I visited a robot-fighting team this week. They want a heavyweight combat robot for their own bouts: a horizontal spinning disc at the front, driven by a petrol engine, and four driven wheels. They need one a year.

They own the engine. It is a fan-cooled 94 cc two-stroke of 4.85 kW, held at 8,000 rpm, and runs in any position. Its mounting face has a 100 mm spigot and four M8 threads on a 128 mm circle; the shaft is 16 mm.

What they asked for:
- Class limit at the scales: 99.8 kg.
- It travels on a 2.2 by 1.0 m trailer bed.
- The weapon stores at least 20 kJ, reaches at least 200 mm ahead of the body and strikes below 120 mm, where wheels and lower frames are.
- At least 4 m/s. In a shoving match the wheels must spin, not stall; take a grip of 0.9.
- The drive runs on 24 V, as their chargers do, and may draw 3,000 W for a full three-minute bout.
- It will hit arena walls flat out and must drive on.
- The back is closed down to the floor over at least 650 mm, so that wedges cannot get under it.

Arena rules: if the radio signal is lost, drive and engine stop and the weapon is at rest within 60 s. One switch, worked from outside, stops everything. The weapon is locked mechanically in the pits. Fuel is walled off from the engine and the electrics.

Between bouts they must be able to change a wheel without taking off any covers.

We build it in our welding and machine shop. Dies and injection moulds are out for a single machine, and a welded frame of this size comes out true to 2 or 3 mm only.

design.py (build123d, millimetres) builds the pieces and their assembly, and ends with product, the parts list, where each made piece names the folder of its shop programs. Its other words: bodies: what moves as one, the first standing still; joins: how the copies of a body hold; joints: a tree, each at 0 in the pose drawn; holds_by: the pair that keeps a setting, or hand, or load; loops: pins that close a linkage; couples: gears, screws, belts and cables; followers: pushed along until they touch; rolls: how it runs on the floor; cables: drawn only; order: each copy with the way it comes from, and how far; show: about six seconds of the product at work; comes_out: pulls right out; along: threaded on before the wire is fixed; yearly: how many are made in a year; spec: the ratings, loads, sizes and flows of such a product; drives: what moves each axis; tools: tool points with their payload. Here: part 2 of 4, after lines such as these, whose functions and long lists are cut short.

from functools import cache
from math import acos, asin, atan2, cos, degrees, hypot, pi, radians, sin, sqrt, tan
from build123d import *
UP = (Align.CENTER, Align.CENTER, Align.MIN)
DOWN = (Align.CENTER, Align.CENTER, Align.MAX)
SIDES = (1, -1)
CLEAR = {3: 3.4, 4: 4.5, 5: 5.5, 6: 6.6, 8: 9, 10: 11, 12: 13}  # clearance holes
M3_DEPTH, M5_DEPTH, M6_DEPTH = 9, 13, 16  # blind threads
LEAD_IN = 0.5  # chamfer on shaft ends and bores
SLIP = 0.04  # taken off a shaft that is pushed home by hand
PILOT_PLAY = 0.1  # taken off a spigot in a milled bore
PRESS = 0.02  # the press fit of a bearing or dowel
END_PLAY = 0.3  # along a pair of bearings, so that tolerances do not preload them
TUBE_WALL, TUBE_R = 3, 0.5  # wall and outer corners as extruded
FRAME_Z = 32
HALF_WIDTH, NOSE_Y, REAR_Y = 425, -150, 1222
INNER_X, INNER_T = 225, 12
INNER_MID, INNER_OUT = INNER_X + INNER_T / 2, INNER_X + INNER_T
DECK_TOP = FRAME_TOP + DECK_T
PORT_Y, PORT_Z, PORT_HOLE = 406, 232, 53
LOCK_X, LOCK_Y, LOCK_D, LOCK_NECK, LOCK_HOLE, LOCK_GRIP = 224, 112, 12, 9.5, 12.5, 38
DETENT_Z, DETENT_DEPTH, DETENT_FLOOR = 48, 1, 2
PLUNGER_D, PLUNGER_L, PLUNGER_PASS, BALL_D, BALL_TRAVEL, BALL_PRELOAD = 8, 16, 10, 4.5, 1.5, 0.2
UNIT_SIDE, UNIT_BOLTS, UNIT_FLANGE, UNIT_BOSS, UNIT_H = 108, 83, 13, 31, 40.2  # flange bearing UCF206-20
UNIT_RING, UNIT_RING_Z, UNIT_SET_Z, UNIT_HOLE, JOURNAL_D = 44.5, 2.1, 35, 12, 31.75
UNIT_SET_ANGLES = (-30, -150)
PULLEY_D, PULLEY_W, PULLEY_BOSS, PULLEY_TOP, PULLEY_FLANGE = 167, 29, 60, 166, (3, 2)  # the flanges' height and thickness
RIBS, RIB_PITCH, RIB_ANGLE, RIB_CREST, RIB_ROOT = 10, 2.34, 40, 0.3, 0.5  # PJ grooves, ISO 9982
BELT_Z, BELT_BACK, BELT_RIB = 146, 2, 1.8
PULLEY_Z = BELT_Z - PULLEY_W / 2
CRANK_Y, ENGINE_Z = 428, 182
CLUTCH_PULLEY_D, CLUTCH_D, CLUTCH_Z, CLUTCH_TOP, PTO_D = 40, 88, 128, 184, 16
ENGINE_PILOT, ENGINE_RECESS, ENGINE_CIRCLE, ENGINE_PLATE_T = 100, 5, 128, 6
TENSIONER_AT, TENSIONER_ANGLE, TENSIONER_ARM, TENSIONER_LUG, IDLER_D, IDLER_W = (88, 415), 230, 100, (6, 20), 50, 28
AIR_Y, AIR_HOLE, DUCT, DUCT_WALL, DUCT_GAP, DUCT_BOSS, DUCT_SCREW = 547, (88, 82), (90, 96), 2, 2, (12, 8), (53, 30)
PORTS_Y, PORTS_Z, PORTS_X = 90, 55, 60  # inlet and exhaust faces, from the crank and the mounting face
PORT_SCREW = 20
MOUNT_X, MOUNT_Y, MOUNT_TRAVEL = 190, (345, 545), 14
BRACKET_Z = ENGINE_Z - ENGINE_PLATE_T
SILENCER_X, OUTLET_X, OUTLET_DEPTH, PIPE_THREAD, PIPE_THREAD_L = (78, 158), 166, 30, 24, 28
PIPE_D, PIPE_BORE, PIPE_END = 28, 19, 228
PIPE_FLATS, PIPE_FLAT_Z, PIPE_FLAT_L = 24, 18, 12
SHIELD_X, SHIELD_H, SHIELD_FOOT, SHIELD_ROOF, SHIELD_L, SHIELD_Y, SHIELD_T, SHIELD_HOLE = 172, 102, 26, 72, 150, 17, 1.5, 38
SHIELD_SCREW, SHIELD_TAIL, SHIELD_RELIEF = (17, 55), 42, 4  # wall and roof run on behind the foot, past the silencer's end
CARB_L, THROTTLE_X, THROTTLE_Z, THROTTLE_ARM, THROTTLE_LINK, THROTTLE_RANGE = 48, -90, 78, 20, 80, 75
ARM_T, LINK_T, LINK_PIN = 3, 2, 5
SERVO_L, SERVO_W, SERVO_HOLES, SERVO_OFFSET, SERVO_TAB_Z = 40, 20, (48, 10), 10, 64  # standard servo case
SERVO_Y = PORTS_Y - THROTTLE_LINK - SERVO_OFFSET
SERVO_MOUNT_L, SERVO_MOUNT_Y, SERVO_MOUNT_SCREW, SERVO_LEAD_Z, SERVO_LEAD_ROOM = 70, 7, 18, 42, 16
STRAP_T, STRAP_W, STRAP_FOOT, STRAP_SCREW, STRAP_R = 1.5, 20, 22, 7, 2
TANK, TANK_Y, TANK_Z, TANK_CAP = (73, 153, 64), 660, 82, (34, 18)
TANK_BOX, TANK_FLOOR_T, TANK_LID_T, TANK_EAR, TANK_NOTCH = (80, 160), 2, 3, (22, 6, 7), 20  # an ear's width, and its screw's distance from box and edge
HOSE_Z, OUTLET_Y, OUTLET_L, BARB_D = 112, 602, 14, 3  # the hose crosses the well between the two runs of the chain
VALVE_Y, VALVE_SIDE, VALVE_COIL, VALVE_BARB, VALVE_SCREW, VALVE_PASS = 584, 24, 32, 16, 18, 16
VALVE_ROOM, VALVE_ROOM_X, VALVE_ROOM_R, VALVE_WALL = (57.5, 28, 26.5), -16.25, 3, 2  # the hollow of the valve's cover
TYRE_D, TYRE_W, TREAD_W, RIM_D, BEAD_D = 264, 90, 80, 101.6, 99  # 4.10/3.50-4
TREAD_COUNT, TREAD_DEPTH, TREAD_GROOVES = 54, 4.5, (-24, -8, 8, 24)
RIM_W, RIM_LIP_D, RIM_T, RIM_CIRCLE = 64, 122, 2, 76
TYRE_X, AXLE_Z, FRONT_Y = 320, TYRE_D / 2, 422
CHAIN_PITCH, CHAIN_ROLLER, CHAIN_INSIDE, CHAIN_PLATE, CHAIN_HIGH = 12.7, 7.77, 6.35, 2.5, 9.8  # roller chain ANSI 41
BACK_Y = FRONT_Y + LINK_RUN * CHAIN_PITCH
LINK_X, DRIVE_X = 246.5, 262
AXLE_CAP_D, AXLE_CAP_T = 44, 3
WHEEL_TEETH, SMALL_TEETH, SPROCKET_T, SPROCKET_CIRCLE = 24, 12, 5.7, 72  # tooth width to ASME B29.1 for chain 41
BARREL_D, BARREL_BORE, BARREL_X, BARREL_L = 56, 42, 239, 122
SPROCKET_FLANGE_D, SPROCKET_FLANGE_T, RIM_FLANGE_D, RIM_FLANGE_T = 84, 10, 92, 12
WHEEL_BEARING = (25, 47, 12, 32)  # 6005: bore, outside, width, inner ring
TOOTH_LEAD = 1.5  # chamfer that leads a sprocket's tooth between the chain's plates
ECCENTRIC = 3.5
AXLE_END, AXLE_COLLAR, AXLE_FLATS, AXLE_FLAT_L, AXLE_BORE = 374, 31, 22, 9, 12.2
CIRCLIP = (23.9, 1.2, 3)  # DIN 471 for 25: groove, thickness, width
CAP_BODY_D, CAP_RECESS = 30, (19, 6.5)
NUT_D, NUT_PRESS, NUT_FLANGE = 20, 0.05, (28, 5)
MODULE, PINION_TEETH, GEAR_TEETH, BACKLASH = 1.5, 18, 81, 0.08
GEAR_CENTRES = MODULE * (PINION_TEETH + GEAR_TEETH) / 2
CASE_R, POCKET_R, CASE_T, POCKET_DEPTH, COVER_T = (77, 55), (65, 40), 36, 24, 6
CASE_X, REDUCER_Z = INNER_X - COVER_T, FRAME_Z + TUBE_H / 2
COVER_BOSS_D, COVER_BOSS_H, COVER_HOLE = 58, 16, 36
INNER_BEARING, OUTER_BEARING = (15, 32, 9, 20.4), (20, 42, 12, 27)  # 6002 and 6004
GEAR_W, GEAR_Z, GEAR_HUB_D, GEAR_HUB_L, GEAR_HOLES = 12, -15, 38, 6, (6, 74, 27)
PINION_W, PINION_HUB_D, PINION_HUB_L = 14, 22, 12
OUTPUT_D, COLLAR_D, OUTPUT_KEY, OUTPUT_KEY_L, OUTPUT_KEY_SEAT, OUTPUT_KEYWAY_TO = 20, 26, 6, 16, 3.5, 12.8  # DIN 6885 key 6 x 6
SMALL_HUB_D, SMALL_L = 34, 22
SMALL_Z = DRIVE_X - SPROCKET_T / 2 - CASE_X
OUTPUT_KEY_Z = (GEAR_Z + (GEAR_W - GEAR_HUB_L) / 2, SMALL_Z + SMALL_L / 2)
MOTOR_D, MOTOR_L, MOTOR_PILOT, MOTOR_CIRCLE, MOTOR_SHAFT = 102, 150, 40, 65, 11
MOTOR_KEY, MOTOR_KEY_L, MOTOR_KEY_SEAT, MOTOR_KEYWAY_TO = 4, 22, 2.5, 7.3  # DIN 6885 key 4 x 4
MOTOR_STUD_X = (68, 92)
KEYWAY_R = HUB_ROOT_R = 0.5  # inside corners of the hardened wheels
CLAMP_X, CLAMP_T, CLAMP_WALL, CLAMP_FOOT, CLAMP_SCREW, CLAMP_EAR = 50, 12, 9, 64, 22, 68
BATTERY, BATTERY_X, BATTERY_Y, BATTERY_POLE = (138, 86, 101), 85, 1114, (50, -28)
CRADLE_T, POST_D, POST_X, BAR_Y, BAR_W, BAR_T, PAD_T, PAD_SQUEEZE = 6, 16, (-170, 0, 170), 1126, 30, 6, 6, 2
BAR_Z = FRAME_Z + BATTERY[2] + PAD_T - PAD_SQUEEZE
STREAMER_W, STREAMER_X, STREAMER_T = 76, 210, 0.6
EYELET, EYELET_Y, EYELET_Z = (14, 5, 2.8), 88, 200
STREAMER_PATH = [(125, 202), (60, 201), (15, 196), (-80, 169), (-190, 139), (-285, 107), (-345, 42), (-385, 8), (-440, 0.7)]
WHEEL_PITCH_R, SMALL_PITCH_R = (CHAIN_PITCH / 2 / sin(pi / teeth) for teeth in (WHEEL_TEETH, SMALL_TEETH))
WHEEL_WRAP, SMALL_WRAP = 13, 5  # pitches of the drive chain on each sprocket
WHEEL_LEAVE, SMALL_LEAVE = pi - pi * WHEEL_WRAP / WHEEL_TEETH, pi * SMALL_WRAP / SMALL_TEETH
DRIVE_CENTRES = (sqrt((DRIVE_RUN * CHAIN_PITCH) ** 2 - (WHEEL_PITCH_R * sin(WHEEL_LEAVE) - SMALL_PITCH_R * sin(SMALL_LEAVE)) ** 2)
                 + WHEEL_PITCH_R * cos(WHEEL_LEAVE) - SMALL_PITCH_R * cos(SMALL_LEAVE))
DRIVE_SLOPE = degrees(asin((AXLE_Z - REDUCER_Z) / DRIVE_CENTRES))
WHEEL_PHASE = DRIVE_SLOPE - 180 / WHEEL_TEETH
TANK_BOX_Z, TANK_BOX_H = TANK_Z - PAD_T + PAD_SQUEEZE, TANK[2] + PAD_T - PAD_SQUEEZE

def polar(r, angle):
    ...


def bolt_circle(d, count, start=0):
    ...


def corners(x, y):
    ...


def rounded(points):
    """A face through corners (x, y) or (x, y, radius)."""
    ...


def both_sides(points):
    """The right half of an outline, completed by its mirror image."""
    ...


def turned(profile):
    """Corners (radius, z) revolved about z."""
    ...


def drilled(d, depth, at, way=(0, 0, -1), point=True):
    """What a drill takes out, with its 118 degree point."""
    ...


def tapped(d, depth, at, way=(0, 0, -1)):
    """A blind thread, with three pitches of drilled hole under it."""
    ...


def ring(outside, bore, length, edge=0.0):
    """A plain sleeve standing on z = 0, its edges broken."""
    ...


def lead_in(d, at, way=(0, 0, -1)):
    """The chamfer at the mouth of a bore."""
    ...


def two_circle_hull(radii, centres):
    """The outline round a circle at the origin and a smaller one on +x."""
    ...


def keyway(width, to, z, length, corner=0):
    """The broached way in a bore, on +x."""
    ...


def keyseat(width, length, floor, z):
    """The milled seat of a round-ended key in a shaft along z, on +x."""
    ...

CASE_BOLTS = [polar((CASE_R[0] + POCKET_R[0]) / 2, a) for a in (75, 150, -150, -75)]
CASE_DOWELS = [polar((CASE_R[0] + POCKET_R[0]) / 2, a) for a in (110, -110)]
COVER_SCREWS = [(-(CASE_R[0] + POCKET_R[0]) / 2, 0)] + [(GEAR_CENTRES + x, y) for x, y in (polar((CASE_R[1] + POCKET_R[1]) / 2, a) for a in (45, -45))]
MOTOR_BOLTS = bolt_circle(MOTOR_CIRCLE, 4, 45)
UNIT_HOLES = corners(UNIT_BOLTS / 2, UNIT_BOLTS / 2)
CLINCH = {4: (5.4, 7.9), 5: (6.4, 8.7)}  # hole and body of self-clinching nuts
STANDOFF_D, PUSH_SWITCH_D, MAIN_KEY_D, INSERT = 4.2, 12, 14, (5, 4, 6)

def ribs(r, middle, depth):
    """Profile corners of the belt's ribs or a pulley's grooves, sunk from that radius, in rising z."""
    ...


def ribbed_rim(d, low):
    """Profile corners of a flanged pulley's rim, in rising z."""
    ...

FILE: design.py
def make_flange_housing():
    with BuildPart() as housing:
        with BuildSketch():
            RectangleRounded(UNIT_SIDE, UNIT_SIDE, (UNIT_SIDE - UNIT_BOLTS) / 2)
        extrude(amount=UNIT_FLANGE)
        fillet(housing.edges().group_by(Axis.Z)[-1], 2)
        add(turned([(0, UNIT_FLANGE - 1), (43, UNIT_FLANGE - 1), (40, UNIT_BOSS, 4), (31, UNIT_BOSS), (31, UNIT_BOSS - 3), (0, UNIT_BOSS - 3)]))
        with BuildSketch(Plane.XZ.offset(34)):  # grease boss and nipple
            with Locations((0, 19)):
                Circle(10)
        extrude(amount=14)
        with BuildSketch(Plane.XZ.offset(48)):
            with Locations((0, 20)):
                RegularPolygon(4.6, 6)
        extrude(amount=4)
        with Locations(Plane((0, -52, 20), z_dir=(0, -1, 0))):
            Cylinder(2.8, 6, align=UP)
        Hole(UNIT_RING / 2 + 0.02)
        Cylinder(31, 6, align=UP, mode=Mode.SUBTRACT)  # cored recess
        with Locations(*UNIT_HOLES):
            Hole(UNIT_HOLE / 2)
    return housing.part


def set_screw_plane(angle):
    return Plane((*polar(JOURNAL_D / 2 + 6 - SLIP / 4, angle), UNIT_SET_Z), z_dir=(*polar(1, angle), 0))


def make_bearing_insert():
    with BuildPart() as insert:
        with Locations((0, 0, UNIT_RING_Z)):
            add(ring(UNIT_RING, JOURNAL_D, UNIT_H - UNIT_RING_Z, LEAD_IN))
        with Locations(*[set_screw_plane(a) for a in UNIT_SET_ANGLES]):
            Hole(6 / 2, 8)
    return insert.part


IDLER_AT = tuple(Vector(*TENSIONER_AT) + Vector(*polar(TENSIONER_ARM, TENSIONER_ANGLE)))[:2]


def belt_path():
    """Anticlockwise along the pulleys' crests; the idler bears on the belt's back, in the slack run."""
    wheels = [(Vector(0, 0), PULLEY_D / 2), (Vector(*IDLER_AT), -IDLER_D / 2 - BELT_BACK), (Vector(0, CRANK_Y), CLUTCH_PULLEY_D / 2)]
    runs = []
    for (a, ra), (b, rb) in zip(wheels, wheels[1:] + wheels[:1]):
        outward = (b - a).normalized().rotate(Axis.Z, degrees(asin((ra - rb) / (b - a).length)) - 90)
        runs.append(Edge.make_line(a + outward * ra, b + outward * rb))
    return Wire([edge for run, after in zip(runs, runs[1:] + runs[:1]) for edge in (run, Edge.make_tangent_arc(run @ 1, run % 1, after @ 0))])


def make_belt():
    """10 PJ 1200; z = 0 is its middle."""
    path, half = belt_path(), (RIBS * RIB_PITCH - RIB_CREST) / 2
    with BuildPart() as belt:
        with BuildSketch(Plane(path @ 0, x_dir=(path % 0).cross(Vector(0, 0, 1)), z_dir=-(path % 0))):
            add(rounded([*ribs(0, 0, BELT_RIB), (BELT_BACK, half), (BELT_BACK, -half)]))
        sweep(path=path)
    return belt.part


def make_tensioner():
    """Spring housing and arm; z = 0 is its mounting face."""
    idler = BELT_Z - BRACKET_Z
    with BuildPart() as tensioner:
        add(turned([(0, -32), (28, -32, 3), (28, 0), (0, 0)]))
        with BuildSketch(Plane.XY.offset(idler + IDLER_W / 2 + 2)):
            add(two_circle_hull((20, 12), TENSIONER_ARM))
        extrude(amount=8)
        with Locations((TENSIONER_ARM, 0, idler)):
            add(turned([(0, -IDLER_W / 2 - 2), (9, -IDLER_W / 2 - 2), (9, -IDLER_W / 2 - 0.1), (6, -IDLER_W / 2 - 0.1), (6, IDLER_W / 2 + 0.1), (9, IDLER_W / 2 + 0.1),
                        (9, IDLER_W / 2 + 2), (0, IDLER_W / 2 + 2)]))
        with Locations((-TENSIONER_LUG[1], 0)):
            Cylinder(TENSIONER_LUG[0] / 2, 5, align=UP)  # keeps the housing from turning
        Hole(8 / 2, 18)
    return tensioner.part


def make_idler():
    return ring(IDLER_D, 12.04, IDLER_W, 1)


LOCK_BELOW = DECK_TOP - FRAME_Z
LOCK_EYE, LOCK_EYE_D = 12, 3


def detent_groove():
    r, z, half = LOCK_D / 2, DETENT_Z - DECK_TOP, DETENT_FLOOR / 2
    return [(r, z - half - DETENT_DEPTH), (r - DETENT_DEPTH, z - half), (r - DETENT_DEPTH, z + half), (r, z + half + DETENT_DEPTH)]


def lock_pin_profile():
    """It passes deck, both guides and the disc between them, and stands on the floor sheet; a neck under its head is the grip."""
    r, neck = LOCK_D / 2, LOCK_NECK / 2
    return [(0, -LOCK_BELOW), (r - 2, -LOCK_BELOW), (r, 5 - LOCK_BELOW), *detent_groove(), (r, 3), (neck, 3), (neck, LOCK_GRIP - 6), (r, LOCK_GRIP - 6),
            (r, LOCK_GRIP - 1), (r - 1, LOCK_GRIP), (0, LOCK_GRIP)]


BALL_AT = LOCK_D / 2 - DETENT_DEPTH + BALL_D / 2
PLUNGER_AT = LOCK_D / 2 - DETENT_DEPTH + BALL_TRAVEL - BALL_PRELOAD


def make_plunger():
    """z = 0 is its nose."""
    with BuildPart() as plunger:
        with Locations((0, 0, PLUNGER_L)):
            add(screw("set", PLUNGER_D, PLUNGER_L))
        Hole(BALL_D / 2 + 0.02, 11)
    return plunger.part


def make_plunger_ball():
    with BuildPart() as ball:
        Sphere(BALL_D / 2)
    return ball.part


def make_lock_pin():
    with BuildPart() as pin:
        add(turned(lock_pin_profile()))
        with Locations(Plane.XZ.shift_origin((0, 0, LOCK_EYE))):
            Hole(LOCK_EYE_D / 2)
    return pin.part


def make_lanyard():
    """A crimped loop of wire rope through the pin's eye and the streamer's eyelet; about the pin."""
    x, y, back = STREAMER_X - LOCK_X, EYELET_Y - LOCK_Y, 8
    start = Plane((x / 2 + 0.5, back, LOCK_EYE), z_dir=(1, 0, 0))
    with BuildPart() as lanyard:
        with BuildLine() as loop:
            FilletPolyline(start.origin, (0, back, LOCK_EYE), (0, y - x, LOCK_EYE), (x, y, LOCK_EYE), (x, y, 2), (x, -4, 2), (x, back, LOCK_EYE),
                           (x / 2 - 0.5, back, LOCK_EYE), radius=3)
        with BuildSketch(start):
            Circle(1.5 / 2)
        sweep(path=loop.line)
        with Locations(start.offset(-0.5)):
            Cylinder(1.6, 5)
    return lanyard.part


def make_streamer():
    with BuildPart() as streamer:
        with BuildSketch(Plane.YZ):
            with BuildLine():
                top = Spline(*STREAMER_PATH, tangents=[(-1, 0), (-1, 0)])
                under = Spline(*[(y + STREAMER_T / 2, z - STREAMER_T) for y, z in STREAMER_PATH], tangents=[(-1, 0), (-1, 0)])
                Line(top @ 0, under @ 0)
                Line(top @ 1, under @ 1)
            make_face()
        extrude(amount=STREAMER_W / 2, both=True)
        split(bisect_by=Plane((0, EYELET_Y + 18, 0), z_dir=(-0.4, -1, 0)))
        with Locations((0, EYELET_Y, EYELET_Z)):
            Hole(EYELET[0] / 2)
    return streamer.part


# ================================================================ Engine

ENGINE_BOLTS = bolt_circle(ENGINE_CIRCLE, 4, 45)
MOUNTS = [(s * MOUNT_X, y) for s in SIDES for y in MOUNT_Y]
SHIELD_SCREWS = [(SHIELD_X + SHIELD_SCREW[0], SHIELD_Y + s * SHIELD_SCREW[1]) for s in SIDES]
SERVO_MOUNT_SCREWS = [(THROTTLE_X, SERVO_Y + s * SERVO_MOUNT_SCREW) for s in SIDES]
ENGINE_WINDOWS = [((s * 142, 17), (52, 150)) for s in SIDES] + [((0, AIR_Y - CRANK_Y), AIR_HOLE)]  # middle, size
TENSIONER_SCREW = (TENSIONER_AT[0], TENSIONER_AT[1] - CRANK_Y)
TENSIONER_LUG_AT = tuple(Vector(*TENSIONER_SCREW) - Vector(*polar(TENSIONER_LUG[1], TENSIONER_ANGLE)))[:2]


def make_engine_plate():
    """About the crank. It is bolted hard to the brackets; its slots bring the tensioner to the middle of its travel."""
    front, rear, end, tail = MOUNT_Y[0] - CRANK_Y - 20, MOUNT_Y[1] - CRANK_Y + 20, MOUNT_X + 16, AIR_Y - CRANK_Y + AIR_HOLE[1] / 2 + 14
    with BuildPart() as plate:
        with BuildSketch():
            add(rounded(both_sides([(110, front + 16, 40), (160, front, 40), (end, front, 14), (end, rear, 14), (120, rear, 40), (56, tail, 20)])))
            for middle, size in ENGINE_WINDOWS:
                with Locations(middle):
                    RectangleRounded(*size, 12, mode=Mode.SUBTRACT)
            with Locations(*[(x, y - CRANK_Y) for x, y in MOUNTS]):
                SlotCenterToCenter(MOUNT_TRAVEL, CLEAR[8], rotation=90, mode=Mode.SUBTRACT)
        extrude(amount=ENGINE_PLATE_T)
        for places, d in [([(0, 0)], ENGINE_PILOT + 0.4), ([*ENGINE_BOLTS, TENSIONER_SCREW], CLEAR[8]), ([TENSIONER_LUG_AT], CLEAR[TENSIONER_LUG[0]]),
                          (SHIELD_SCREWS, 5), (SERVO_MOUNT_SCREWS, CLEAR[5])]:
            with Locations(*places):
                Hole(d / 2)
    return plate.part


DUCT_H = BRACKET_Z - DUCT_GAP - FRAME_Z


def make_air_duct():
    """It stands on the floor's grille, under the engine plate's window."""
    with BuildPart() as duct:
        with BuildSketch():
            RectangleRounded(DUCT[0] + 2 * DUCT_WALL, DUCT[1] + 2 * DUCT_WALL, 6 + DUCT_WALL)
        extrude(amount=DUCT_H)
        with BuildSketch():
            with Locations(*[(0, s * DUCT_SCREW[1]) for s in SIDES]):
                SlotCenterToCenter(2 * DUCT_SCREW[0], DUCT_BOSS[0])
        extrude(amount=DUCT_BOSS[1])
        with BuildSketch():
            RectangleRounded(*DUCT, 6)
        extrude(amount=DUCT_H, mode=Mode.SUBTRACT)
        with Locations(*corners(*DUCT_SCREW)):
            Hole(INSERT[0] / 2)
    return duct.part


def port_plane(side, x=PORTS_X):
    return Plane((side * x, PORTS_Y, PORTS_Z), x_dir=(0, 1, 0), z_dir=(side, 0, 0))


def make_engine():
    """Air-cooled two-stroke single, crank upright, cylinder to the rear; z = 0 is its mounting face."""
    with BuildPart() as engine:
        with BuildSketch(Plane.XY.offset(0.5)):  # shroud round the cylinder, open below
            with Locations((0, 105.5)):
                RectangleRounded(104, 121, 6)
        extrude(amount=161.5)
        fillet(engine.edges().group_by(Axis.Z)[-1], 5)
        with Locations((0, 105.5)):
            Box(100, 117, 158, align=UP, mode=Mode.SUBTRACT)
        pilot = ENGINE_PILOT / 2
        add(turned([(0, ENGINE_RECESS), (pilot - 3, ENGINE_RECESS), (pilot - 3, -5), (pilot - LEAD_IN, -5), (pilot, LEAD_IN - 5), (pilot, 0), (75, 0), (75, 13), (53, 13, 3),
                    (55, 98), (88, 104, 5), (88, 170, 14), (66, 172), (62, 190, 6), (0, 190)]))
        barrel = Plane((0, 45, PORTS_Z), x_dir=(1, 0, 0), z_dir=(0, 1, 0))
        with Locations(barrel):
            Cylinder(32, 118, align=UP)
            Cylinder(10, 160, align=UP)  # spark plug in its boot
        for k in range(10):
            with BuildSketch(barrel.offset(16 + 10 * k)):
                RectangleRounded(96, 82, 14)
            extrude(amount=2.5)
        with Locations((0, 70, 118)):
            Box(100, 46, 40, align=UP, mode=Mode.SUBTRACT)  # the fan's outlet
        with Locations((0, PORTS_Y, PORTS_Z)):
            Box(2 * PORTS_X, 56, 38)
        with Locations((-72, 62, 106)):
            Box(36, 36, 34, align=UP)  # ignition coil
        with BuildSketch(Plane.XY.offset(190)):  # air inlet
            with PolarLocations(41, 12):
                SlotOverall(30, 11)
        extrude(amount=-28, mode=Mode.SUBTRACT)
        Hole(20.04 / 2)
        add([turned([(0, 27), (43, 27), (43, 83), (0, 83)]), turned([(0, 118), (78, 118), (78, 164), (0, 164)])], mode=Mode.SUBTRACT)  # crankcase, fan room
        with Locations(*[(x, y, 0) for x, y in ENGINE_BOLTS]):
            Hole(8 / 2, 14)
        for side, d in ((1, 6), (-1, 5)):
            with Locations(port_plane(side)):
                Hole(10, 25)
                with Locations((PORT_SCREW, 0), (-PORT_SCREW, 0)):
                    Hole(d / 2, 14)
    return engine.part


CRANK_SHOULDER, CRANK_END, CRANK_KEY_Z = CLUTCH_TOP - ENGINE_Z, CLUTCH_Z + 1 - ENGINE_Z, (CLUTCH_Z + CLUTCH_TOP) / 2 - ENGINE_Z


def make_crankshaft():
    with BuildPart() as crank:
        add(turned([(0, CRANK_END), (PTO_D / 2, CRANK_END), (PTO_D / 2, CRANK_SHOULDER), (13, CRANK_SHOULDER), (13, ENGINE_RECESS - 0.1), (10, ENGINE_RECESS - 0.1),
                    (10, 30), (41, 30), (41, 46), (10, 46), (10, 64), (41, 64), (41, 80), (10, 80),  # webs
                    (10, 122), (74, 122), (74, 136), (10, 136), (10, 190.1), (22, 190.1), (22, 200), (0, 200)]))
        with BuildSketch(Plane.XY.offset(136)):  # fan on the flywheel
            with PolarLocations(56, 12):
                Rectangle(32, 3)
        extrude(amount=24)
        with BuildSketch(Plane.XY.offset(200)):  # takes the starter's socket
            RegularPolygon(19 / 2, 6, major_radius=False)
        extrude(amount=22)
        add(keyseat(5, 40, PTO_D / 2 - 3, CRANK_KEY_Z), mode=Mode.SUBTRACT)
        add(tapped(8, 18, (0, 0, CRANK_END), (0, 0, 1)), mode=Mode.SUBTRACT)
    return crank.part


def make_clutch_hub():
    """Sleeve, spider and three lined shoes, drawn swung out against the drum."""
    high, collar = CLUTCH_TOP - CLUTCH_Z, PULLEY_Z - CLUTCH_Z - 0.1
    with BuildPart() as hub:
        add(turned([(PTO_D / 2, 0), (16, 0), (16, collar), (12, collar), (12, high), (PTO_D / 2, high)]))
        with BuildSketch(Plane.XY.offset(collar + PULLEY_W + 3.2)):
            Circle(CLUTCH_D / 2 - 3)
            Circle(24, mode=Mode.SUBTRACT)
            with PolarLocations(32, 3, 60):
                Rectangle(24, 8, mode=Mode.SUBTRACT)
            with PolarLocations(18, 3):
                Rectangle(14, 12)
        extrude(amount=19)
        add(keyway(5, PTO_D / 2 + 2.3, 0, high), mode=Mode.SUBTRACT)
    return hub.part


def make_clutch_drum():
    """The drum lies above its pulley, in the engine's flange, far from the teeth."""
    r, low, high = CLUTCH_D / 2, PULLEY_Z - CLUTCH_Z, CLUTCH_TOP - CLUTCH_Z
    floor = low + PULLEY_W
    with BuildPart() as drum:
        add(turned([(12.03, low), *ribbed_rim(CLUTCH_PULLEY_D, low), (r, floor, 2), (r, high), (r - 3, high), (r - 3, floor + 3), (12.03, floor + 3)]))
    return drum.part


OUTLET = (PORT_Y - CRANK_Y, PORT_Z - ENGINE_Z)


def make_silencer():
    with BuildPart() as silencer:
        with BuildSketch(Plane.YZ.offset(SILENCER_X[0])):
            with Locations((36, 52)):
                RectangleRounded(184, 80, 22)
        extrude(amount=SILENCER_X[1] - SILENCER_X[0])
        with BuildSketch(port_plane(1)):
            SlotOverall(56, 36)
        extrude(amount=SILENCER_X[0] - PORTS_X)
        outlet = Plane((OUTLET_X, *OUTLET), z_dir=(1, 0, 0))
        with Locations(outlet):
            Cylinder(18, 10, align=DOWN)
            Hole(PIPE_THREAD / 2, OUTLET_DEPTH + 1)
        with Locations((OUTLET_X - OUTLET_DEPTH - 24, 8, 52)):  # chamber, and the pipe that leads to it
            Box(48, 96, 56, mode=Mode.SUBTRACT)
        add([drilled(20, 60, (PORTS_X, PORTS_Y, PORTS_Z), (1, 0, 0)), drilled(20, 40, (110, PORTS_Y, PORTS_Z + 18), (0, -1, 0)),
             drilled(18, 20, (110, PORTS_Y, PORTS_Z), (0, 0, 1))], mode=Mode.SUBTRACT)
        with Locations(port_plane(1, SILENCER_X[1])):
            with Locations((PORT_SCREW, 0), (-PORT_SCREW, 0)):
                CounterBoreHole(CLEAR[6] / 2, 6, SILENCER_X[1] - PORTS_X - 8)
    return silencer.part


PIPE_PITCH, PIPE_RELIEF = 1.5, (21.6, 4)


def tail_pipe_profile():
    r, thread, length = PIPE_BORE / 2, PIPE_THREAD / 2, PIPE_END - OUTLET_X
    return [(r, -PIPE_THREAD_L), (thread - 1, -PIPE_THREAD_L), (thread, 1 - PIPE_THREAD_L), (thread, -PIPE_RELIEF[1]), (PIPE_RELIEF[0] / 2, -PIPE_RELIEF[1]),
            (PIPE_RELIEF[0] / 2, 0), (PIPE_D / 2, 0), (PIPE_D / 2, length - LEAD_IN), (PIPE_D / 2 - LEAD_IN, length), (r, length)]


def make_tail_pipe():
    with BuildPart() as pipe:
        add(turned(tail_pipe_profile()))
        with Locations(*[(0, s * (PIPE_FLATS / 2 + 5), PIPE_FLAT_Z) for s in SIDES]):
            Box(PIPE_D, 10, PIPE_FLAT_L, mode=Mode.SUBTRACT)
    return pipe.part


def make_heat_shield():
    """A foot, a wall and a roof over the silencer; the wall's inner face is x = 0."""
    t, r = SHIELD_T, STRAP_R
    with BuildPart() as shield:
        with BuildSketch(Plane.XZ):
            add(rounded([(0, 0, r + t), (SHIELD_FOOT, 0), (SHIELD_FOOT, t), (t, t, r), (t, SHIELD_H, r + t), (-SHIELD_ROOF, SHIELD_H),
                         (-SHIELD_ROOF, SHIELD_H - t), (0, SHIELD_H - t, r)]))
        extrude(amount=SHIELD_L / 2, both=True)
        extrude(shield.faces().sort_by(Axis.Y)[-1], SHIELD_TAIL)
        with Locations((0, SHIELD_L / 2, 0)):
            Box(SHIELD_FOOT, SHIELD_TAIL, r + t + SHIELD_RELIEF, align=Align.MIN, mode=Mode.SUBTRACT)
        with Locations(*[(x - SHIELD_X, y - SHIELD_Y) for x, y in SHIELD_SCREWS]):
            Hole(CLEAR[5] / 2)
        with Locations(Plane((0, OUTLET[0] - SHIELD_Y, OUTLET[1]), z_dir=(1, 0, 0))):
            Hole(SHIELD_HOLE / 2)
    return shield.part


def make_carburettor():
    with BuildPart() as carburettor:
        with BuildSketch(port_plane(-1)):
            RectangleRounded(54, 38, 6)
        extrude(amount=CARB_L)
        with Locations(port_plane(-1)):
            Cylinder(14, CARB_L + 15, align=UP)
            Hole(10)
            with Locations((PORT_SCREW, 0), (-PORT_SCREW, 0)):
                Hole(CLEAR[5] / 2)
        with Locations((THROTTLE_X, PORTS_Y, PORTS_Z + 15)):
            Cylinder(7, THROTTLE_Z - PORTS_Z - 15.1, align=UP)
            Hole(6.04 / 2, 30)
        with Locations(Plane((THROTTLE_X, PORTS_Y + 26, PORTS_Z - 12), z_dir=(0, 1, 0))):  # fuel inlet
            Cylinder(BARB_D / 2, 11, align=UP)
    return carburettor.part


def make_air_filter():
    with BuildPart() as air_filter:
        add(turned([(14, 0), (17, 0), (17, 12), (32, 14), (26, 56, 4), (0, 56), (0, 30), (14, 30)]))
    return air_filter.part


def throttle_arm(shaft_l):
    """A lever on its shaft, with a shoulder pin for the link."""
    with BuildPart() as arm:
        with BuildSketch():
            with Locations((THROTTLE_ARM / 2, 0)):
                SlotCenterToCenter(THROTTLE_ARM, 10)
        extrude(amount=ARM_T)
        Cylinder(3, shaft_l, align=DOWN)
        with Locations((THROTTLE_ARM, 0, ARM_T)):
            Cylinder(LINK_PIN / 2, LINK_T + 0.2, align=UP)
            Hole(3 / 2)
    return arm.part


def make_throttle_lever():
    return throttle_arm(38)


def make_servo_horn():
    return throttle_arm(12)


def make_throttle_link():
    with BuildPart() as link:
        with BuildSketch():
            SlotCenterToCenter(THROTTLE_LINK, 11)
        extrude(amount=LINK_T)
        with Locations(*[(s * THROTTLE_LINK / 2, 0) for s in SIDES]):
            Hole((LINK_PIN + 0.2) / 2)
    return link.part


SERVO_SCREWS = corners(SERVO_HOLES[1] / 2, SERVO_HOLES[0] / 2)
SERVO_TAB_T, SERVO_BELOW = 2.5, 27


def make_servo():
    """z = 0 is the underside of its lugs."""
    with BuildPart() as servo:
        with Locations((0, 0, -SERVO_BELOW)):
            Box(SERVO_W, SERVO_L, SERVO_BELOW + 10, align=UP)
        Box(SERVO_W - 1, SERVO_L + 15, SERVO_TAB_T, align=UP)
        with Locations((0, SERVO_OFFSET, 10)):
            Cylinder(7, THROTTLE_Z - SERVO_TAB_Z - 10.1, align=UP)
            Hole(6.04 / 2, 10)
        with Locations((0, SERVO_L / 2, SERVO_LEAD_Z - SERVO_TAB_Z)):
            Box(7, 6, 4)  # the lead's strain relief
        with Locations(*SERVO_SCREWS):
            Hole(CLEAR[3] / 2)
    return servo.part


def servo_notch():
    """The notch for the servo's case, open at the top and to both sides; under the rear lug it leaves room for the lead."""
    half, top, ledge = SERVO_L / 2 + 0.3, SERVO_TAB_Z + 10, SERVO_TAB_Z - M3_DEPTH - 5
    room = SERVO_L / 2 + SERVO_LEAD_ROOM
    return rounded([(-half, 24, 7), (room, 24, 7), (room, ledge, 7), (half, ledge), (half, top, 7), (-half, top, 7)])


def make_servo_mount():
    with BuildPart() as mount:
        with Locations((0, SERVO_MOUNT_Y)):
            Box(SERVO_W, SERVO_MOUNT_L, SERVO_TAB_Z, align=UP)
        with BuildSketch(Plane.YZ):
            add(servo_notch())
        extrude(amount=SERVO_W, both=True, mode=Mode.SUBTRACT)
        add([tapped(3, M3_DEPTH, (x, y, SERVO_TAB_Z)) for x, y in SERVO_SCREWS], mode=Mode.SUBTRACT)
        add([tapped(5, M5_DEPTH, (0, s * SERVO_MOUNT_SCREW, 0), (0, 0, 1)) for s in SIDES], mode=Mode.SUBTRACT)
    return mount.part


# ================================================================ Fuel

def make_fuel_tank():
    with BuildPart() as tank:
        Box(*TANK, align=UP)
        fillet(tank.edges(), 9)
        with Locations((0, 0, TANK[2])):
            Cylinder(TANK_CAP[0] / 2, TANK_CAP[1], align=UP)  # filler cap with its vent
        with Locations(Plane((TANK[0] / 2, OUTLET_Y - TANK_Y, HOSE_Z - TANK_Z), z_dir=(1, 0, 0))):
            Cylinder(7, 4, align=UP)
            Cylinder(BARB_D / 2, OUTLET_L, align=UP)
    return tank.part


def outlet_notch():
    """In the box's inner wall, open at the top."""
    low = HOSE_Z - TANK_BOX_Z - TANK_NOTCH / 2
    return rounded([(OUTLET_Y - TANK_Y + y, z, 8) for y, z in both_sides([(TANK_NOTCH / 2, low), (TANK_NOTCH / 2, TANK_BOX_H + 10)])])


def make_tank_box():
    """A length of tube, welded to the side rail."""
    with BuildPart() as box:
        with BuildSketch():
            Rectangle(*TANK_BOX)
            offset(amount=-TUBE_WALL, mode=Mode.SUBTRACT)
        extrude(amount=TANK_BOX_H)
        with BuildSketch(Plane.YZ):
            add(outlet_notch())
        extrude(amount=TANK_BOX[0], mode=Mode.SUBTRACT)
    return box.part


TANK_SCREWS = [(0, s * (TANK_BOX[1] / 2 + TANK_EAR[1])) for s in SIDES]
TANK_DRAINS = corners(TANK[0] / 2 - 5, TANK[1] / 2 - 5)


def tank_plate(thickness, *holes):
    """It covers an end of the box and has an ear for each screw; holes are (places, diameter)."""
    x, y, ear, end = TANK_BOX[0] / 2, TANK_BOX[1] / 2, TANK_EAR[0] / 2, TANK_BOX[1] / 2 + sum(TANK_EAR[1:])
    with BuildPart() as plate:
        extrude(rounded(both_sides([(ear, -end, 8), (ear, -y, 3), (x, -y), (x, y), (ear, y, 3), (ear, end, 8)])), thickness)
        for places, d in holes:
            with Locations(*places):
                Hole(d / 2)
    return plate.part


def make_tank_floor():
    return tank_plate(TANK_FLOOR_T, (TANK_SCREWS, CLINCH[5][0]), (TANK_DRAINS, CLINCH[5][0]))


def make_tank_lid():
    """It presses the tank onto its pad."""
    return tank_plate(TANK_LID_T, (TANK_SCREWS, CLEAR[5]), ([(0, 0)], TANK_CAP[0] + 4))


def make_fuel_valve():
    """z = 0 is its mounting face; the fuel flows along z, and the coil stands on -x."""
    with BuildPart() as valve:
        Box(VALVE_SIDE, VALVE_SIDE, VALVE_SIDE + 2, align=UP)
        with BuildSketch():
            SlotCenterToCenter(2 * VALVE_SCREW, 12, rotation=90)
        extrude(amount=LUG_T)
        with Locations(Plane((-VALVE_SIDE / 2, 0, VALVE_SIDE / 2 + 1), z_dir=(-1, 0, 0))):
            Cylinder(VALVE_SIDE / 2 - 0.5, VALVE_COIL, align=UP)
        with Locations((0, 0, -VALVE_BARB)):
            Cylinder(BARB_D / 2, VALVE_SIDE + 2 * VALVE_BARB, align=UP)
        with Locations(*[(0, s * VALVE_SCREW) for s in SIDES]):
            Hole(CLEAR[4] / 2)
    return valve.part


def make_valve_cover():
    """It walls the valve off from the engine bay and holds it down by its lugs; z = 0 bears on the rail."""
    length, width, depth = VALVE_ROOM
    with BuildPart() as cover:
        with BuildSketch():
            with Locations((VALVE_ROOM_X, 0)):
                RectangleRounded(length + 2 * VALVE_WALL, width + 2 * VALVE_WALL, VALVE_ROOM_R + VALVE_WALL)
            SlotCenterToCenter(2 * VALVE_SCREW, 16, rotation=90)
        extrude(amount=depth + VALVE_WALL)
        with BuildSketch():
            with Locations((VALVE_ROOM_X, 0)):
                RectangleRounded(length, width, VALVE_ROOM_R)
        extrude(amount=depth, mode=Mode.SUBTRACT)
        with BuildSketch():
            SlotCenterToCenter(2 * VALVE_SCREW, 12.4, rotation=90)
        extrude(amount=LUG_T, mode=Mode.SUBTRACT)
        for places, d in [([(0, s * VALVE_SCREW) for s in SIDES], CLEAR[4]), ([(0, 0), (4 - VALVE_COIL, 0)], BARB_D + 1)]:  # screws; barb and the coil's lead
            with Locations(*places):
                Hole(d / 2)
    return cover.part


# ================================================================ Wheels

def make_tyre():
    """Foam-filled, with a sawtooth rib tread: one tread block, repeated all round."""
    r, tread, bead, step = TYRE_D / 2, TREAD_W / 2, RIM_W / 2, 360 / TREAD_COUNT
    with BuildPart() as block:
        with BuildSketch(Plane.XZ):
            with BuildLine():
                Polyline((RIM_LIP_D / 2 + 1, bead), (BEAD_D / 2, bead), (BEAD_D / 2, -bead), (RIM_LIP_D / 2 + 1, -bead))
                for s in SIDES:
                    ThreePointArc((RIM_LIP_D / 2 + 1, s * bead), (r - 34, s * TYRE_W / 2), (r - 7, s * tread))
                    ThreePointArc((r - 7, s * tread), (r - 4, s * (tread - 2)), (r - 2.5, s * (tread - 5)))
                ThreePointArc((r - 2.5, tread - 5), (r, 0), (r - 2.5, 5 - tread))
            make_face()
        revolve(axis=Axis.Z, revolution_arc=step)
        reach = r * tan(radians(step / 2)) + 1
        with BuildSketch(Plane((*polar(r - TREAD_DEPTH, step / 2), 0), x_dir=(*polar(1, 90 + step / 2), 0), z_dir=(*polar(1, step / 2), 0))):
            with Locations(*[(0, z) for z in TREAD_GROOVES]):
                Polygon((-reach, -3), (0, 0.6), (reach, -3), (reach, -0.8), (0, 2.8), (-reach, -0.8), align=None)
        extrude(amount=2 * TREAD_DEPTH, mode=Mode.SUBTRACT)
    joints = block.faces().filter_by(GeomType.PLANE).sort_by(SortBy.AREA)[-2:]
    skin = [face for face in block.faces() if face not in joints]
    with BuildPart() as tyre:
        add(Solid(Shell([face.rotate(Axis.Z, k * step) for k in range(TREAD_COUNT) for face in skin])))
    return tyre.part


RIM_HOLES, SPROCKET_HOLES = bolt_circle(RIM_CIRCLE, 4), bolt_circle(SPROCKET_CIRCLE, 4, 45)


def make_rim_half():
    seat, lip, t, hole = RIM_D / 2, RIM_LIP_D / 2, RIM_T, BARREL_D / 2 + 0.1
    with BuildPart() as rim:
        add(turned([(hole, 0), (seat, 0, 3), (seat, RIM_W / 2), (lip, RIM_W / 2), (lip, RIM_W / 2 + t), (seat - t, RIM_W / 2 + t, 3), (seat - t, t, 1), (hole + LEAD_IN, t), (hole, t - LEAD_IN)]))
        with Locations(*RIM_HOLES):
            Hole(CLEAR[8] / 2)
    return rim.part


SPROCKET_FACE, RIM_FACE = DRIVE_X + SPROCKET_T / 2 - BARREL_X, TYRE_X - RIM_T - BARREL_X


def wheel_hub_profile():
    r, seat, bore, w, c = (BARREL_D - SLIP) / 2, (WHEEL_BEARING[1] - PRESS) / 2, BARREL_BORE / 2, WHEEL_BEARING[2], LEAD_IN
    waist = BARREL_D / 2 - 3
    return [(seat + c, 0), (r - c, 0), (r, c), (r, SPROCKET_FACE), (SPROCKET_FLANGE_D / 2, SPROCKET_FACE), (SPROCKET_FLANGE_D / 2, SPROCKET_FACE + SPROCKET_FLANGE_T),
            (waist, SPROCKET_FACE + SPROCKET_FLANGE_T), (waist, RIM_FACE - RIM_FLANGE_T), (RIM_FLANGE_D / 2, RIM_FACE - RIM_FLANGE_T), (RIM_FLANGE_D / 2, RIM_FACE),
            (r, RIM_FACE), (r, BARREL_L - c), (r - c, BARREL_L), (seat + c, BARREL_L), (seat, BARREL_L - c), (seat, BARREL_L - w),
            (bore, BARREL_L - w), (bore, w), (seat, w), (seat, c)]


def make_wheel_hub():
    with BuildPart() as hub:
        add(turned(wheel_hub_profile()))
        with Locations(*[(x, y, SPROCKET_FACE + SPROCKET_FLANGE_T / 2) for x, y in SPROCKET_HOLES]):
            Hole(6 / 2, SPROCKET_FLANGE_T)
        with Locations(*[(x, y, RIM_FACE - RIM_FLANGE_T / 2) for x, y in RIM_HOLES]):
            Hole(8 / 2, RIM_FLANGE_T)
    return hub.part


AXLE_L, AXLE_SHOULDER, CIRCLIP_X = AXLE_END - INNER_OUT, BARREL_X - INNER_OUT, BARREL_X + BARREL_L + END_PLAY


def axle_profile():
    """Collar, bearing seat and the circlip's groove."""
    collar, r, root, groove = AXLE_COLLAR / 2, (WHEEL_BEARING[0] - SLIP / 2) / 2, CIRCLIP[0] / 2, CIRCLIP_X - INNER_OUT - 0.1
    return [(0, 0), (collar, 0), (collar, AXLE_SHOULDER), (r, AXLE_SHOULDER), (r, groove), (root, groove), (root, groove + CIRCLIP[1] + 0.1),
            (r, groove + CIRCLIP[1] + 0.1), (r, AXLE_L - LEAD_IN), (r - LEAD_IN, AXLE_L), (0, AXLE_L)]

def make_axle():
    """Its bore lies off the bearing seat's axis, on +x."""
    with BuildPart() as axle:
        add(turned(axle_profile()))
        with Locations((ECCENTRIC, 0, AXLE_L)):
            CounterSinkHole(AXLE_BORE / 2, AXLE_BORE / 2 + LEAD_IN, counter_sink_angle=90)
        with Locations(*[(0, s * (AXLE_FLATS / 2 + 5), AXLE_L) for s in SIDES]):
            Box(AXLE_COLLAR, 10, AXLE_FLAT_L, align=DOWN, mode=Mode.SUBTRACT)
    return axle.part


def make_circlip():
    root, thickness, width = CIRCLIP
    with BuildPart() as clip:
        with BuildSketch():
            Circle(root / 2 + width)
            with Locations(*[polar(root / 2 + 2.2, s * 16) for s in SIDES]):
                Circle(2.6)
                Circle(1, mode=Mode.SUBTRACT)
            Circle(root / 2, mode=Mode.SUBTRACT)
            Rectangle(root, 2, align=(Align.MIN, Align.CENTER), mode=Mode.SUBTRACT)
        extrude(amount=thickness)
    return clip.part


def axle_cap_profile():
    """z = 0 is the side rail's outer face; the body lies in both its walls and bears on the axle's end."""
    bore, r, rim, end, recess, seat = AXLE_BORE / 2, (CAP_BODY_D - PILOT_PLAY) / 2, AXLE_CAP_D / 2, AXLE_END - HALF_WIDTH, CAP_RECESS[0] / 2, AXLE_CAP_T - CAP_RECESS[1]
    return [(bore, end), (r - 1, end), (r, end + 1), (r, 0), (rim, 0), (rim, 1), (rim - 4, AXLE_CAP_T), (recess, AXLE_CAP_T), (recess, seat), (bore, seat)]


def make_axle_cap():
    with BuildPart() as cap:
        add(turned(axle_cap_profile()))
    return cap.part


NUT_L = NUT_FLANGE[1] + INNER_T - 0.5


def axle_nut_profile():
    """Pressed into the inner rail from inside; z = 0 is the back of its flange."""
    r, (flange, t), c = (NUT_D + NUT_PRESS) / 2, NUT_FLANGE, LEAD_IN
    return [(6, 0), (flange / 2 - c, 0), (flange / 2, c), (flange / 2, t), (r, t), (r, NUT_L - 1), (r - 1, NUT_L), (6, NUT_L)]


def make_axle_nut():
    with BuildPart() as nut:
        add(turned(axle_nut_profile()))
    return nut.part


def sprocket_outline(teeth, phase=0):
    """A roller's seat lies at the phase angle; each flank is struck from the next roller."""
    radius, seat, step = CHAIN_PITCH / 2 / sin(pi / teeth), CHAIN_ROLLER / 2 + 0.1, 360 / teeth
    edges = []
    for k in range(teeth):
        here, after = (Vector(*polar(radius, phase + step * n)) for n in (k, k + 1))
        chord = (after - here).normalized()
        flanks = [[far + (near - far).normalized().rotate(Axis.Z, way * a) * (CHAIN_PITCH - seat) for a in (0, 12, 24)]
                  for near, far, way in ((here, after, 1), (after, here, -1))]
        root = after * (1 - seat / radius)
        edges += [Edge.make_three_point_arc(*flanks[0]), Edge.make_line(flanks[0][2], flanks[1][2]), Edge.make_three_point_arc(*flanks[1][::-1]),
                  Edge.make_three_point_arc(flanks[1][0], root, after + chord.rotate(Axis.Z, step) * seat)]
    return Face(Wire(edges))


SPROCKET_TIP_R = round(WHEEL_PITCH_R + CHAIN_PITCH / 4, 1)


def make_wheel_sprocket():
    flat = SPROCKET_TIP_R - TOOTH_LEAD
    with BuildPart() as sprocket:
        extrude(sprocket_outline(WHEEL_TEETH), SPROCKET_T, dir=(0, 0, 1))
        add(turned([(0, 0), (flat, 0), (flat + SPROCKET_T / 2, SPROCKET_T / 2), (flat, SPROCKET_T), (0, SPROCKET_T)]), mode=Mode.INTERSECT)
        Hole(BARREL_D / 2)
        add(lead_in(BARREL_D, (0, 0, SPROCKET_T)), mode=Mode.SUBTRACT)
        with Locations(*SPROCKET_HOLES):
            Hole(CLEAR[6] / 2)
    return sprocket.part


SPROCKET_SPACER = (SPROCKET_FLANGE_D, BARREL_D + 0.1)
REAR_SPACER_T, FRONT_SPACER_T = DRIVE_X - LINK_X - SPROCKET_T, DRIVE_X - LINK_X


def sprocket_spacer(thickness):
    with BuildPart() as spacer:
        add(ring(*SPROCKET_SPACER, thickness, LEAD_IN))
        with Locations(*SPROCKET_HOLES):
            Hole(CLEAR[6] / 2)
    return spacer.part


def make_rear_spacer():
    return sprocket_spacer(REAR_SPACER_T)


def make_front_spacer():
    return sprocket_spacer(FRONT_SPACER_T)


def chain(*wraps):
    """Rollers and waisted side plates through the given wraps, anticlockwise, with straight runs between them."""
    rollers = []
    for wrap, following in zip(wraps, wraps[1:] + wraps[:1]):
        run = following[0] - wrap[-1]
        count = round(run.length / CHAIN_PITCH)
        rollers += wrap + [wrap[-1] + run * (k / count) for k in range(1, count)]
    outlines = []
    for way in (-1, 1):
        beside = lambda a, b, at, by: at + (b - a).normalized().rotate(Axis.Z, 90 * way) * by
        outlines.append(Wire([Edge.make_three_point_arc(beside(a, b, (a + b) / 2, CHAIN_HIGH / 3), beside(a, c, b, CHAIN_HIGH / 2), beside(b, c, (b + c) / 2, CHAIN_HIGH / 3))
                              for a, b, c in zip(rollers[-1:] + rollers, rollers, rollers[1:] + rollers[:1])]))
    with BuildPart() as loop:
        with BuildSketch():
            with Locations(*rollers):
                Circle(CHAIN_ROLLER / 2)
        extrude(amount=CHAIN_INSIDE / 2, both=True)
        plates = Solid.extrude(Face(outlines[0], outlines[1:]), (0, 0, CHAIN_PLATE))
        with Locations((0, 0, CHAIN_INSIDE / 2), (0, 0, -CHAIN_INSIDE / 2 - CHAIN_PLATE)):
            add(plates)
    return loop.part


def wrapped(teeth, x, start, pitches):
    return [Vector(x, 0) + Vector(*polar(CHAIN_PITCH / 2 / sin(pi / teeth), start + 360 / teeth * k)) for k in range(pitches + 1)]


def make_link_chain():
    half = WHEEL_TEETH // 2
    return chain(wrapped(WHEEL_TEETH, 0, 90 + WHEEL_PHASE, half), wrapped(WHEEL_TEETH, BACK_Y - FRONT_Y, WHEEL_PHASE - 90, half))


def make_drive_chain():
    return chain(wrapped(WHEEL_TEETH, 0, degrees(WHEEL_LEAVE), WHEEL_WRAP), wrapped(SMALL_TEETH, DRIVE_CENTRES, -degrees(SMALL_LEAVE), SMALL_WRAP))


# ================================================================ Reducers and motors

DOWEL_D, DOWEL_L, DOWEL_DEPTH, COVER_COUNTERSINK = 4, 12, 8, 11.2
# One dowel places the cover by a reamed hole; the other clocks it by a slot that points at the first, so their distance is free to scatter
DOWEL_SLOT = (6, DOWEL_D + SLIP)
# The turning inner rings are pressed onto the shaft (k5); the outer rings slide into case and cover (H7), between whose shoulders the shaft floats
SEAT_PLAY, SEAT_DEPTH = 0.01, INNER_BEARING[2] + END_PLAY


def make_reducer_case():
    with BuildPart() as case:
        extrude(two_circle_hull(CASE_R, GEAR_CENTRES), CASE_T, dir=(0, 0, -1))
        extrude(two_circle_hull(POCKET_R, GEAR_CENTRES), POCKET_DEPTH, dir=(0, 0, -1), mode=Mode.SUBTRACT)
        with Locations((0, 0, -POCKET_DEPTH)):
            CounterBoreHole(COLLAR_D / 2, (INNER_BEARING[1] + SEAT_PLAY) / 2, SEAT_DEPTH, SEAT_DEPTH + 1)
        with Locations((GEAR_CENTRES, 0)):
            Hole(MOTOR_PILOT / 2)
            with Locations(*MOTOR_BOLTS):
                Hole(CLEAR[6] / 2)
        with Locations(*CASE_BOLTS):
            Hole(CLEAR[6] / 2)
        add([lead_in(INNER_BEARING[1] + SEAT_PLAY, (0, 0, -POCKET_DEPTH)), lead_in(MOTOR_PILOT, (GEAR_CENTRES, 0, -CASE_T), (0, 0, 1))], mode=Mode.SUBTRACT)
        add([tapped(5, M5_DEPTH, (x, y, 0)) for x, y in COVER_SCREWS] + [drilled(DOWEL_D - PRESS, DOWEL_DEPTH, (x, y, 0)) for x, y in CASE_DOWELS], mode=Mode.SUBTRACT)
    return case.part


def dowel_slot():
    with BuildSketch(mode=Mode.PRIVATE) as slot:
        with Locations(CASE_DOWELS[1]):
            SlotOverall(*DOWEL_SLOT, rotation=90)
    return slot.sketch.face()


def make_reducer_cover():
    with BuildPart() as cover:
        extrude(two_circle_hull(CASE_R, GEAR_CENTRES), COVER_T, dir=(0, 0, 1))
        Cylinder((COVER_BOSS_D - PILOT_PLAY) / 2, COVER_BOSS_H, align=UP)
        chamfer(cover.edges().group_by(Axis.Z)[-1], LEAD_IN)
        Hole(COVER_HOLE / 2)
        Hole((OUTER_BEARING[1] + SEAT_PLAY) / 2, OUTER_BEARING[2])
        add(lead_in(OUTER_BEARING[1] + SEAT_PLAY, (0, 0, 0), (0, 0, 1)), mode=Mode.SUBTRACT)
        with Locations(*CASE_BOLTS):
            Hole(CLEAR[6] / 2)
        with Locations(CASE_DOWELS[0]):
            Hole(DOWEL_D / 2)
        extrude(dowel_slot(), COVER_T, dir=(0, 0, 1), mode=Mode.SUBTRACT)
        with Locations(*[(x, y, COVER_T) for x, y in COVER_SCREWS]):
            CounterSinkHole(CLEAR[5] / 2, COVER_COUNTERSINK / 2, counter_sink_angle=90)
    return cover.part


def gear_outline(teeth):
    """Involute teeth, 20 degrees, one of them on +x."""
    pitch, pressure = MODULE * teeth / 2, radians(20)
    base, root, tip = pitch * cos(pressure), pitch - 1.25 * MODULE, pitch + MODULE
    involute = lambda r: tan(a := acos(min(base / r, 1))) - a
    half = lambda r: degrees((pi * MODULE / 2 - BACKLASH) / (2 * pitch) + involute(pitch) - involute(r))
    start, edges = max(base, root), []
    radii = (start, (start + tip) / 2, tip)
    for k in range(teeth):
        middle = 360 * k / teeth
        rising, falling = ([polar(r, middle + way * half(r)) for r in radii] for way in (-1, 1))
        edges += [Edge.make_three_point_arc(*rising), Edge.make_line(rising[2], falling[2]), Edge.make_three_point_arc(*falling[::-1])]
        gap = [polar(root, middle + half(root)), polar(root, middle + 360 / teeth - half(root))]
        corners_of_gap = [falling[0], *gap, polar(start, middle + 360 / teeth - half(start))] if base > root else gap
        edges += [Edge.make_line(a, b) for a, b in zip(corners_of_gap, corners_of_gap[1:])]
    return Face(Wire(edges))


def wheel_boss(d, length):
    """A gear's hub under z = 0, with a fillet at its root."""
    r = d / 2
    return turned([(0, -length), (r, -length), (r, 0, HUB_ROOT_R), (r + HUB_ROOT_R + 0.1, 0), (r + HUB_ROOT_R + 0.1, 1), (0, 1)])


def make_gear():
    with BuildPart() as gear:
        extrude(gear_outline(GEAR_TEETH), GEAR_W, dir=(0, 0, 1))
        add(wheel_boss(GEAR_HUB_D, GEAR_HUB_L))
        Hole(OUTPUT_D / 2)
        add(lead_in(OUTPUT_D, (0, 0, -GEAR_HUB_L), (0, 0, 1)), mode=Mode.SUBTRACT)
        add(keyway(OUTPUT_KEY, OUTPUT_KEYWAY_TO, -GEAR_HUB_L, GEAR_HUB_L + GEAR_W, KEYWAY_R), mode=Mode.SUBTRACT)
        with PolarLocations(GEAR_HOLES[1] / 2, GEAR_HOLES[0]):
            Hole(GEAR_HOLES[2] / 2)
    return gear.part


PINION_Z = GEAR_Z + (GEAR_W - PINION_W) / 2


def make_pinion():
    with BuildPart() as pinion:
        extrude(gear_outline(PINION_TEETH), PINION_W, dir=(0, 0, 1))
        add(wheel_boss(PINION_HUB_D, PINION_HUB_L))
        Hole(MOTOR_SHAFT / 2)
        add(lead_in(MOTOR_SHAFT, (0, 0, -PINION_HUB_L), (0, 0, 1)), mode=Mode.SUBTRACT)
        add(keyway(MOTOR_KEY, MOTOR_KEYWAY_TO, -PINION_HUB_L, PINION_HUB_L + PINION_W, KEYWAY_R), mode=Mode.SUBTRACT)
        with Locations(Plane((PINION_HUB_D / 2, 0, -PINION_HUB_L / 2), z_dir=(1, 0, 0))):
            Hole(4 / 2, PINION_HUB_D / 2)
    return pinion.part


OUTPUT_START, OUTPUT_END, OUTPUT_THREAD = -POCKET_DEPTH - INNER_BEARING[2], SMALL_Z + SMALL_L - 0.5, 18


def output_shaft_profile():
    """Gear and bearings sit tight; beyond them the shaft is eased for spacer and sprocket."""
    small, step, collar, tight, r, c = (INNER_BEARING[0] + PRESS / 2) / 2, 19 / 2, COLLAR_D / 2, (OUTPUT_D + PRESS / 2) / 2, (OUTPUT_D - SLIP / 2) / 2, LEAD_IN
    shoulder = GEAR_Z - GEAR_HUB_L
    return [(0, OUTPUT_START), (small - c, OUTPUT_START), (small, OUTPUT_START + c), (small, -POCKET_DEPTH), (step, -POCKET_DEPTH), (step, 1 - POCKET_DEPTH),
            (collar, 1 - POCKET_DEPTH), (collar, shoulder), (tight, shoulder), (tight, OUTER_BEARING[2]), (r, OUTER_BEARING[2] + 1), (r, OUTPUT_END - c),
            (r - c, OUTPUT_END), (0, OUTPUT_END)]


def make_output_shaft():
    with BuildPart() as shaft:
        add(turned(output_shaft_profile()))
        add([keyseat(OUTPUT_KEY, OUTPUT_KEY_L, OUTPUT_D / 2 - OUTPUT_KEY_SEAT, z) for z in OUTPUT_KEY_Z], mode=Mode.SUBTRACT)
        add(tapped(8, OUTPUT_THREAD, (0, 0, OUTPUT_END)), mode=Mode.SUBTRACT)
    return shaft.part


GEAR_SPACER = (COLLAR_D, OUTPUT_D + 0.1, -GEAR_Z - GEAR_W)
OUTPUT_SPACER = (COLLAR_D, OUTPUT_D + 0.1, SMALL_Z - OUTER_BEARING[2])


def make_gear_spacer():
    return ring(*GEAR_SPACER, LEAD_IN)


def make_output_spacer():
    return ring(*OUTPUT_SPACER, LEAD_IN)


def make_small_sprocket():
    with BuildPart() as sprocket:
        extrude(sprocket_outline(SMALL_TEETH, 180 + DRIVE_SLOPE + degrees(SMALL_LEAVE)), SPROCKET_T, dir=(0, 0, 1))
        Cylinder(SMALL_HUB_D / 2, SMALL_L, align=UP)
        Hole(OUTPUT_D / 2)
        add(keyway(OUTPUT_KEY, OUTPUT_KEYWAY_TO, 0, SMALL_L), mode=Mode.SUBTRACT)
    return sprocket.part


MOTOR_FACE = CASE_X - CASE_T
MOTOR_SHOULDER = PINION_Z - PINION_HUB_L + CASE_T
MOTOR_KEY_Z = MOTOR_SHOULDER + (PINION_HUB_L + PINION_W) / 2


def make_motor():
    """z = 0 is its face; the terminals stand on +x."""
    r = MOTOR_D / 2
    with BuildPart() as motor:
        add(turned([(7.02, 3), (MOTOR_PILOT / 2 - 0.02, 3), (MOTOR_PILOT / 2 - 0.02, 0), (r, 0, 1), (r, -MOTOR_L, 4), (0, -MOTOR_L), (0, 5 - MOTOR_L), (7.02, 5 - MOTOR_L),
                    (7.02, 12 - MOTOR_L), (32, 12 - MOTOR_L), (32, -18), (7.02, -18)]))
        with Locations(*MOTOR_BOLTS):
            Hole(6 / 2, 12)
        with Locations(*[Plane((r - 1, 0, x - MOTOR_FACE), z_dir=(1, 0, 0)) for x in MOTOR_STUD_X]):
            Cylinder(7, 5, align=UP)
            Cylinder(3, 15, align=UP)
    return motor.part


def make_armature():
    end = MOTOR_SHOULDER + PINION_HUB_L + PINION_W
    with BuildPart() as armature:
        add(turned([(0, 5.1 - MOTOR_L), (7, 5.1 - MOTOR_L), (7, -135), (17, -135), (17, -112), (31, -100), (31, -30), (22, -21), (7, -21),  # commutator and windings
                    (7, 3.1), (9, 3.1), (9, MOTOR_SHOULDER), (MOTOR_SHAFT / 2, MOTOR_SHOULDER), (MOTOR_SHAFT / 2, end), (0, end)]))
        add(keyseat(MOTOR_KEY, MOTOR_KEY_L, MOTOR_SHAFT / 2 - MOTOR_KEY_SEAT, MOTOR_KEY_Z), mode=Mode.SUBTRACT)
    return armature.part


CLAMP_DROP, CLAMP_SLIT, CLAMP_EAR_H = REDUCER_Z - FRAME_Z, 4, 14
CLAMP_BORE = MOTOR_D + 0.1


def clamp_outline():
    with BuildSketch(mode=Mode.PRIVATE) as outline:
        Circle(MOTOR_D / 2 + CLAMP_WALL)
        with Locations((0, -CLAMP_DROP / 2)):
            Rectangle(CLAMP_FOOT, CLAMP_DROP)
        with Locations((-CLAMP_EAR / 2 - 4.5, 0)):
            RectangleRounded(CLAMP_EAR + 9, 2 * CLAMP_EAR_H, 3)
        fillet([v for v in outline.vertices() if abs(hypot(v.X, v.Y) - MOTOR_D / 2 - CLAMP_WALL) < 0.01 and v.Y], 4.5)
    return outline.sketch.face()


def make_motor_clamp():
    """A slit ring on a foot; y is up, the ears point to -x."""
    with BuildPart() as clamp:
        with BuildSketch():
            add(clamp_outline())
            Circle(CLAMP_BORE / 2, mode=Mode.SUBTRACT)
            with Locations((-CLAMP_EAR, 0)):
                Rectangle(50, CLAMP_SLIT, mode=Mode.SUBTRACT)
        extrude(amount=CLAMP_T)
        add([drilled(CLEAR[6], CLAMP_EAR_H, (-CLAMP_EAR, CLAMP_EAR_H, CLAMP_T / 2), (0, -1, 0), False),
             drilled(6, CLAMP_EAR_H + 1, (-CLAMP_EAR, 0, CLAMP_T / 2), (0, -1, 0), False)], mode=Mode.SUBTRACT)
        add([tapped(6, M6_DEPTH, (s * CLAMP_SCREW, -CLAMP_DROP, CLAMP_T / 2), (0, 1, 0)) for s in SIDES], mode=Mode.SUBTRACT)
    return clamp.part


# ================================================================ Electrics

def make_battery():
    with BuildPart() as battery:
        with BuildSketch():
            RectangleRounded(*BATTERY[:2], 4)
        extrude(amount=BATTERY[2])
        with Locations(*[(s * BATTERY_POLE[0], BATTERY_POLE[1], BATTERY[2]) for s in SIDES]):
            Cylinder(6, 8, align=UP)
    return battery.part


def make_battery_cradle():
    with BuildPart() as cradle:
        with BuildSketch():
            RectangleRounded(2 * POST_X[-1] + 26, BATTERY[1] + 22, 8)
            with Locations(*[(s * BATTERY_X, 0) for s in SIDES]):
                RectangleRounded(BATTERY[0] + 1, BATTERY[1] + 1, 4, mode=Mode.SUBTRACT)
        extrude(amount=CRADLE_T)
        with Locations(*[(x, BAR_Y - BATTERY_Y) for x in POST_X]):
            Hole(CLEAR[6] / 2)
    return cradle.part


POST_L = BAR_Z - FRAME_Z - CRADLE_T


def make_battery_post():
    with BuildPart() as post:
        Cylinder(POST_D / 2, POST_L, align=UP)
        chamfer(post.edges().filter_by(GeomType.CIRCLE), LEAD_IN)
        add([tapped(6, M6_DEPTH, (0, 0, POST_L)), tapped(6, M6_DEPTH, (0, 0, 0), (0, 0, 1))], mode=Mode.SUBTRACT)
    return post.part


def make_battery_bar():
    with BuildPart() as bar:
        with BuildSketch():
            RectangleRounded(2 * POST_X[-1] + 24, BAR_W, 6)
        extrude(amount=BAR_T)
        with Locations(*[(x, 0) for x in POST_X]):
            Hole(CLEAR[6] / 2)
    return bar.part


def foam_pad(length, width):
    with BuildPart() as pad:
        with BuildSketch():
            RectangleRounded(length, width, 3)
        extrude(amount=PAD_T)
    return pad.part


def make_battery_pad():
    return foam_pad(BATTERY[0] - 18, BAR_W)


def make_tank_pad():
    return foam_pad(TANK[0] - 18, TANK[1] - 24)
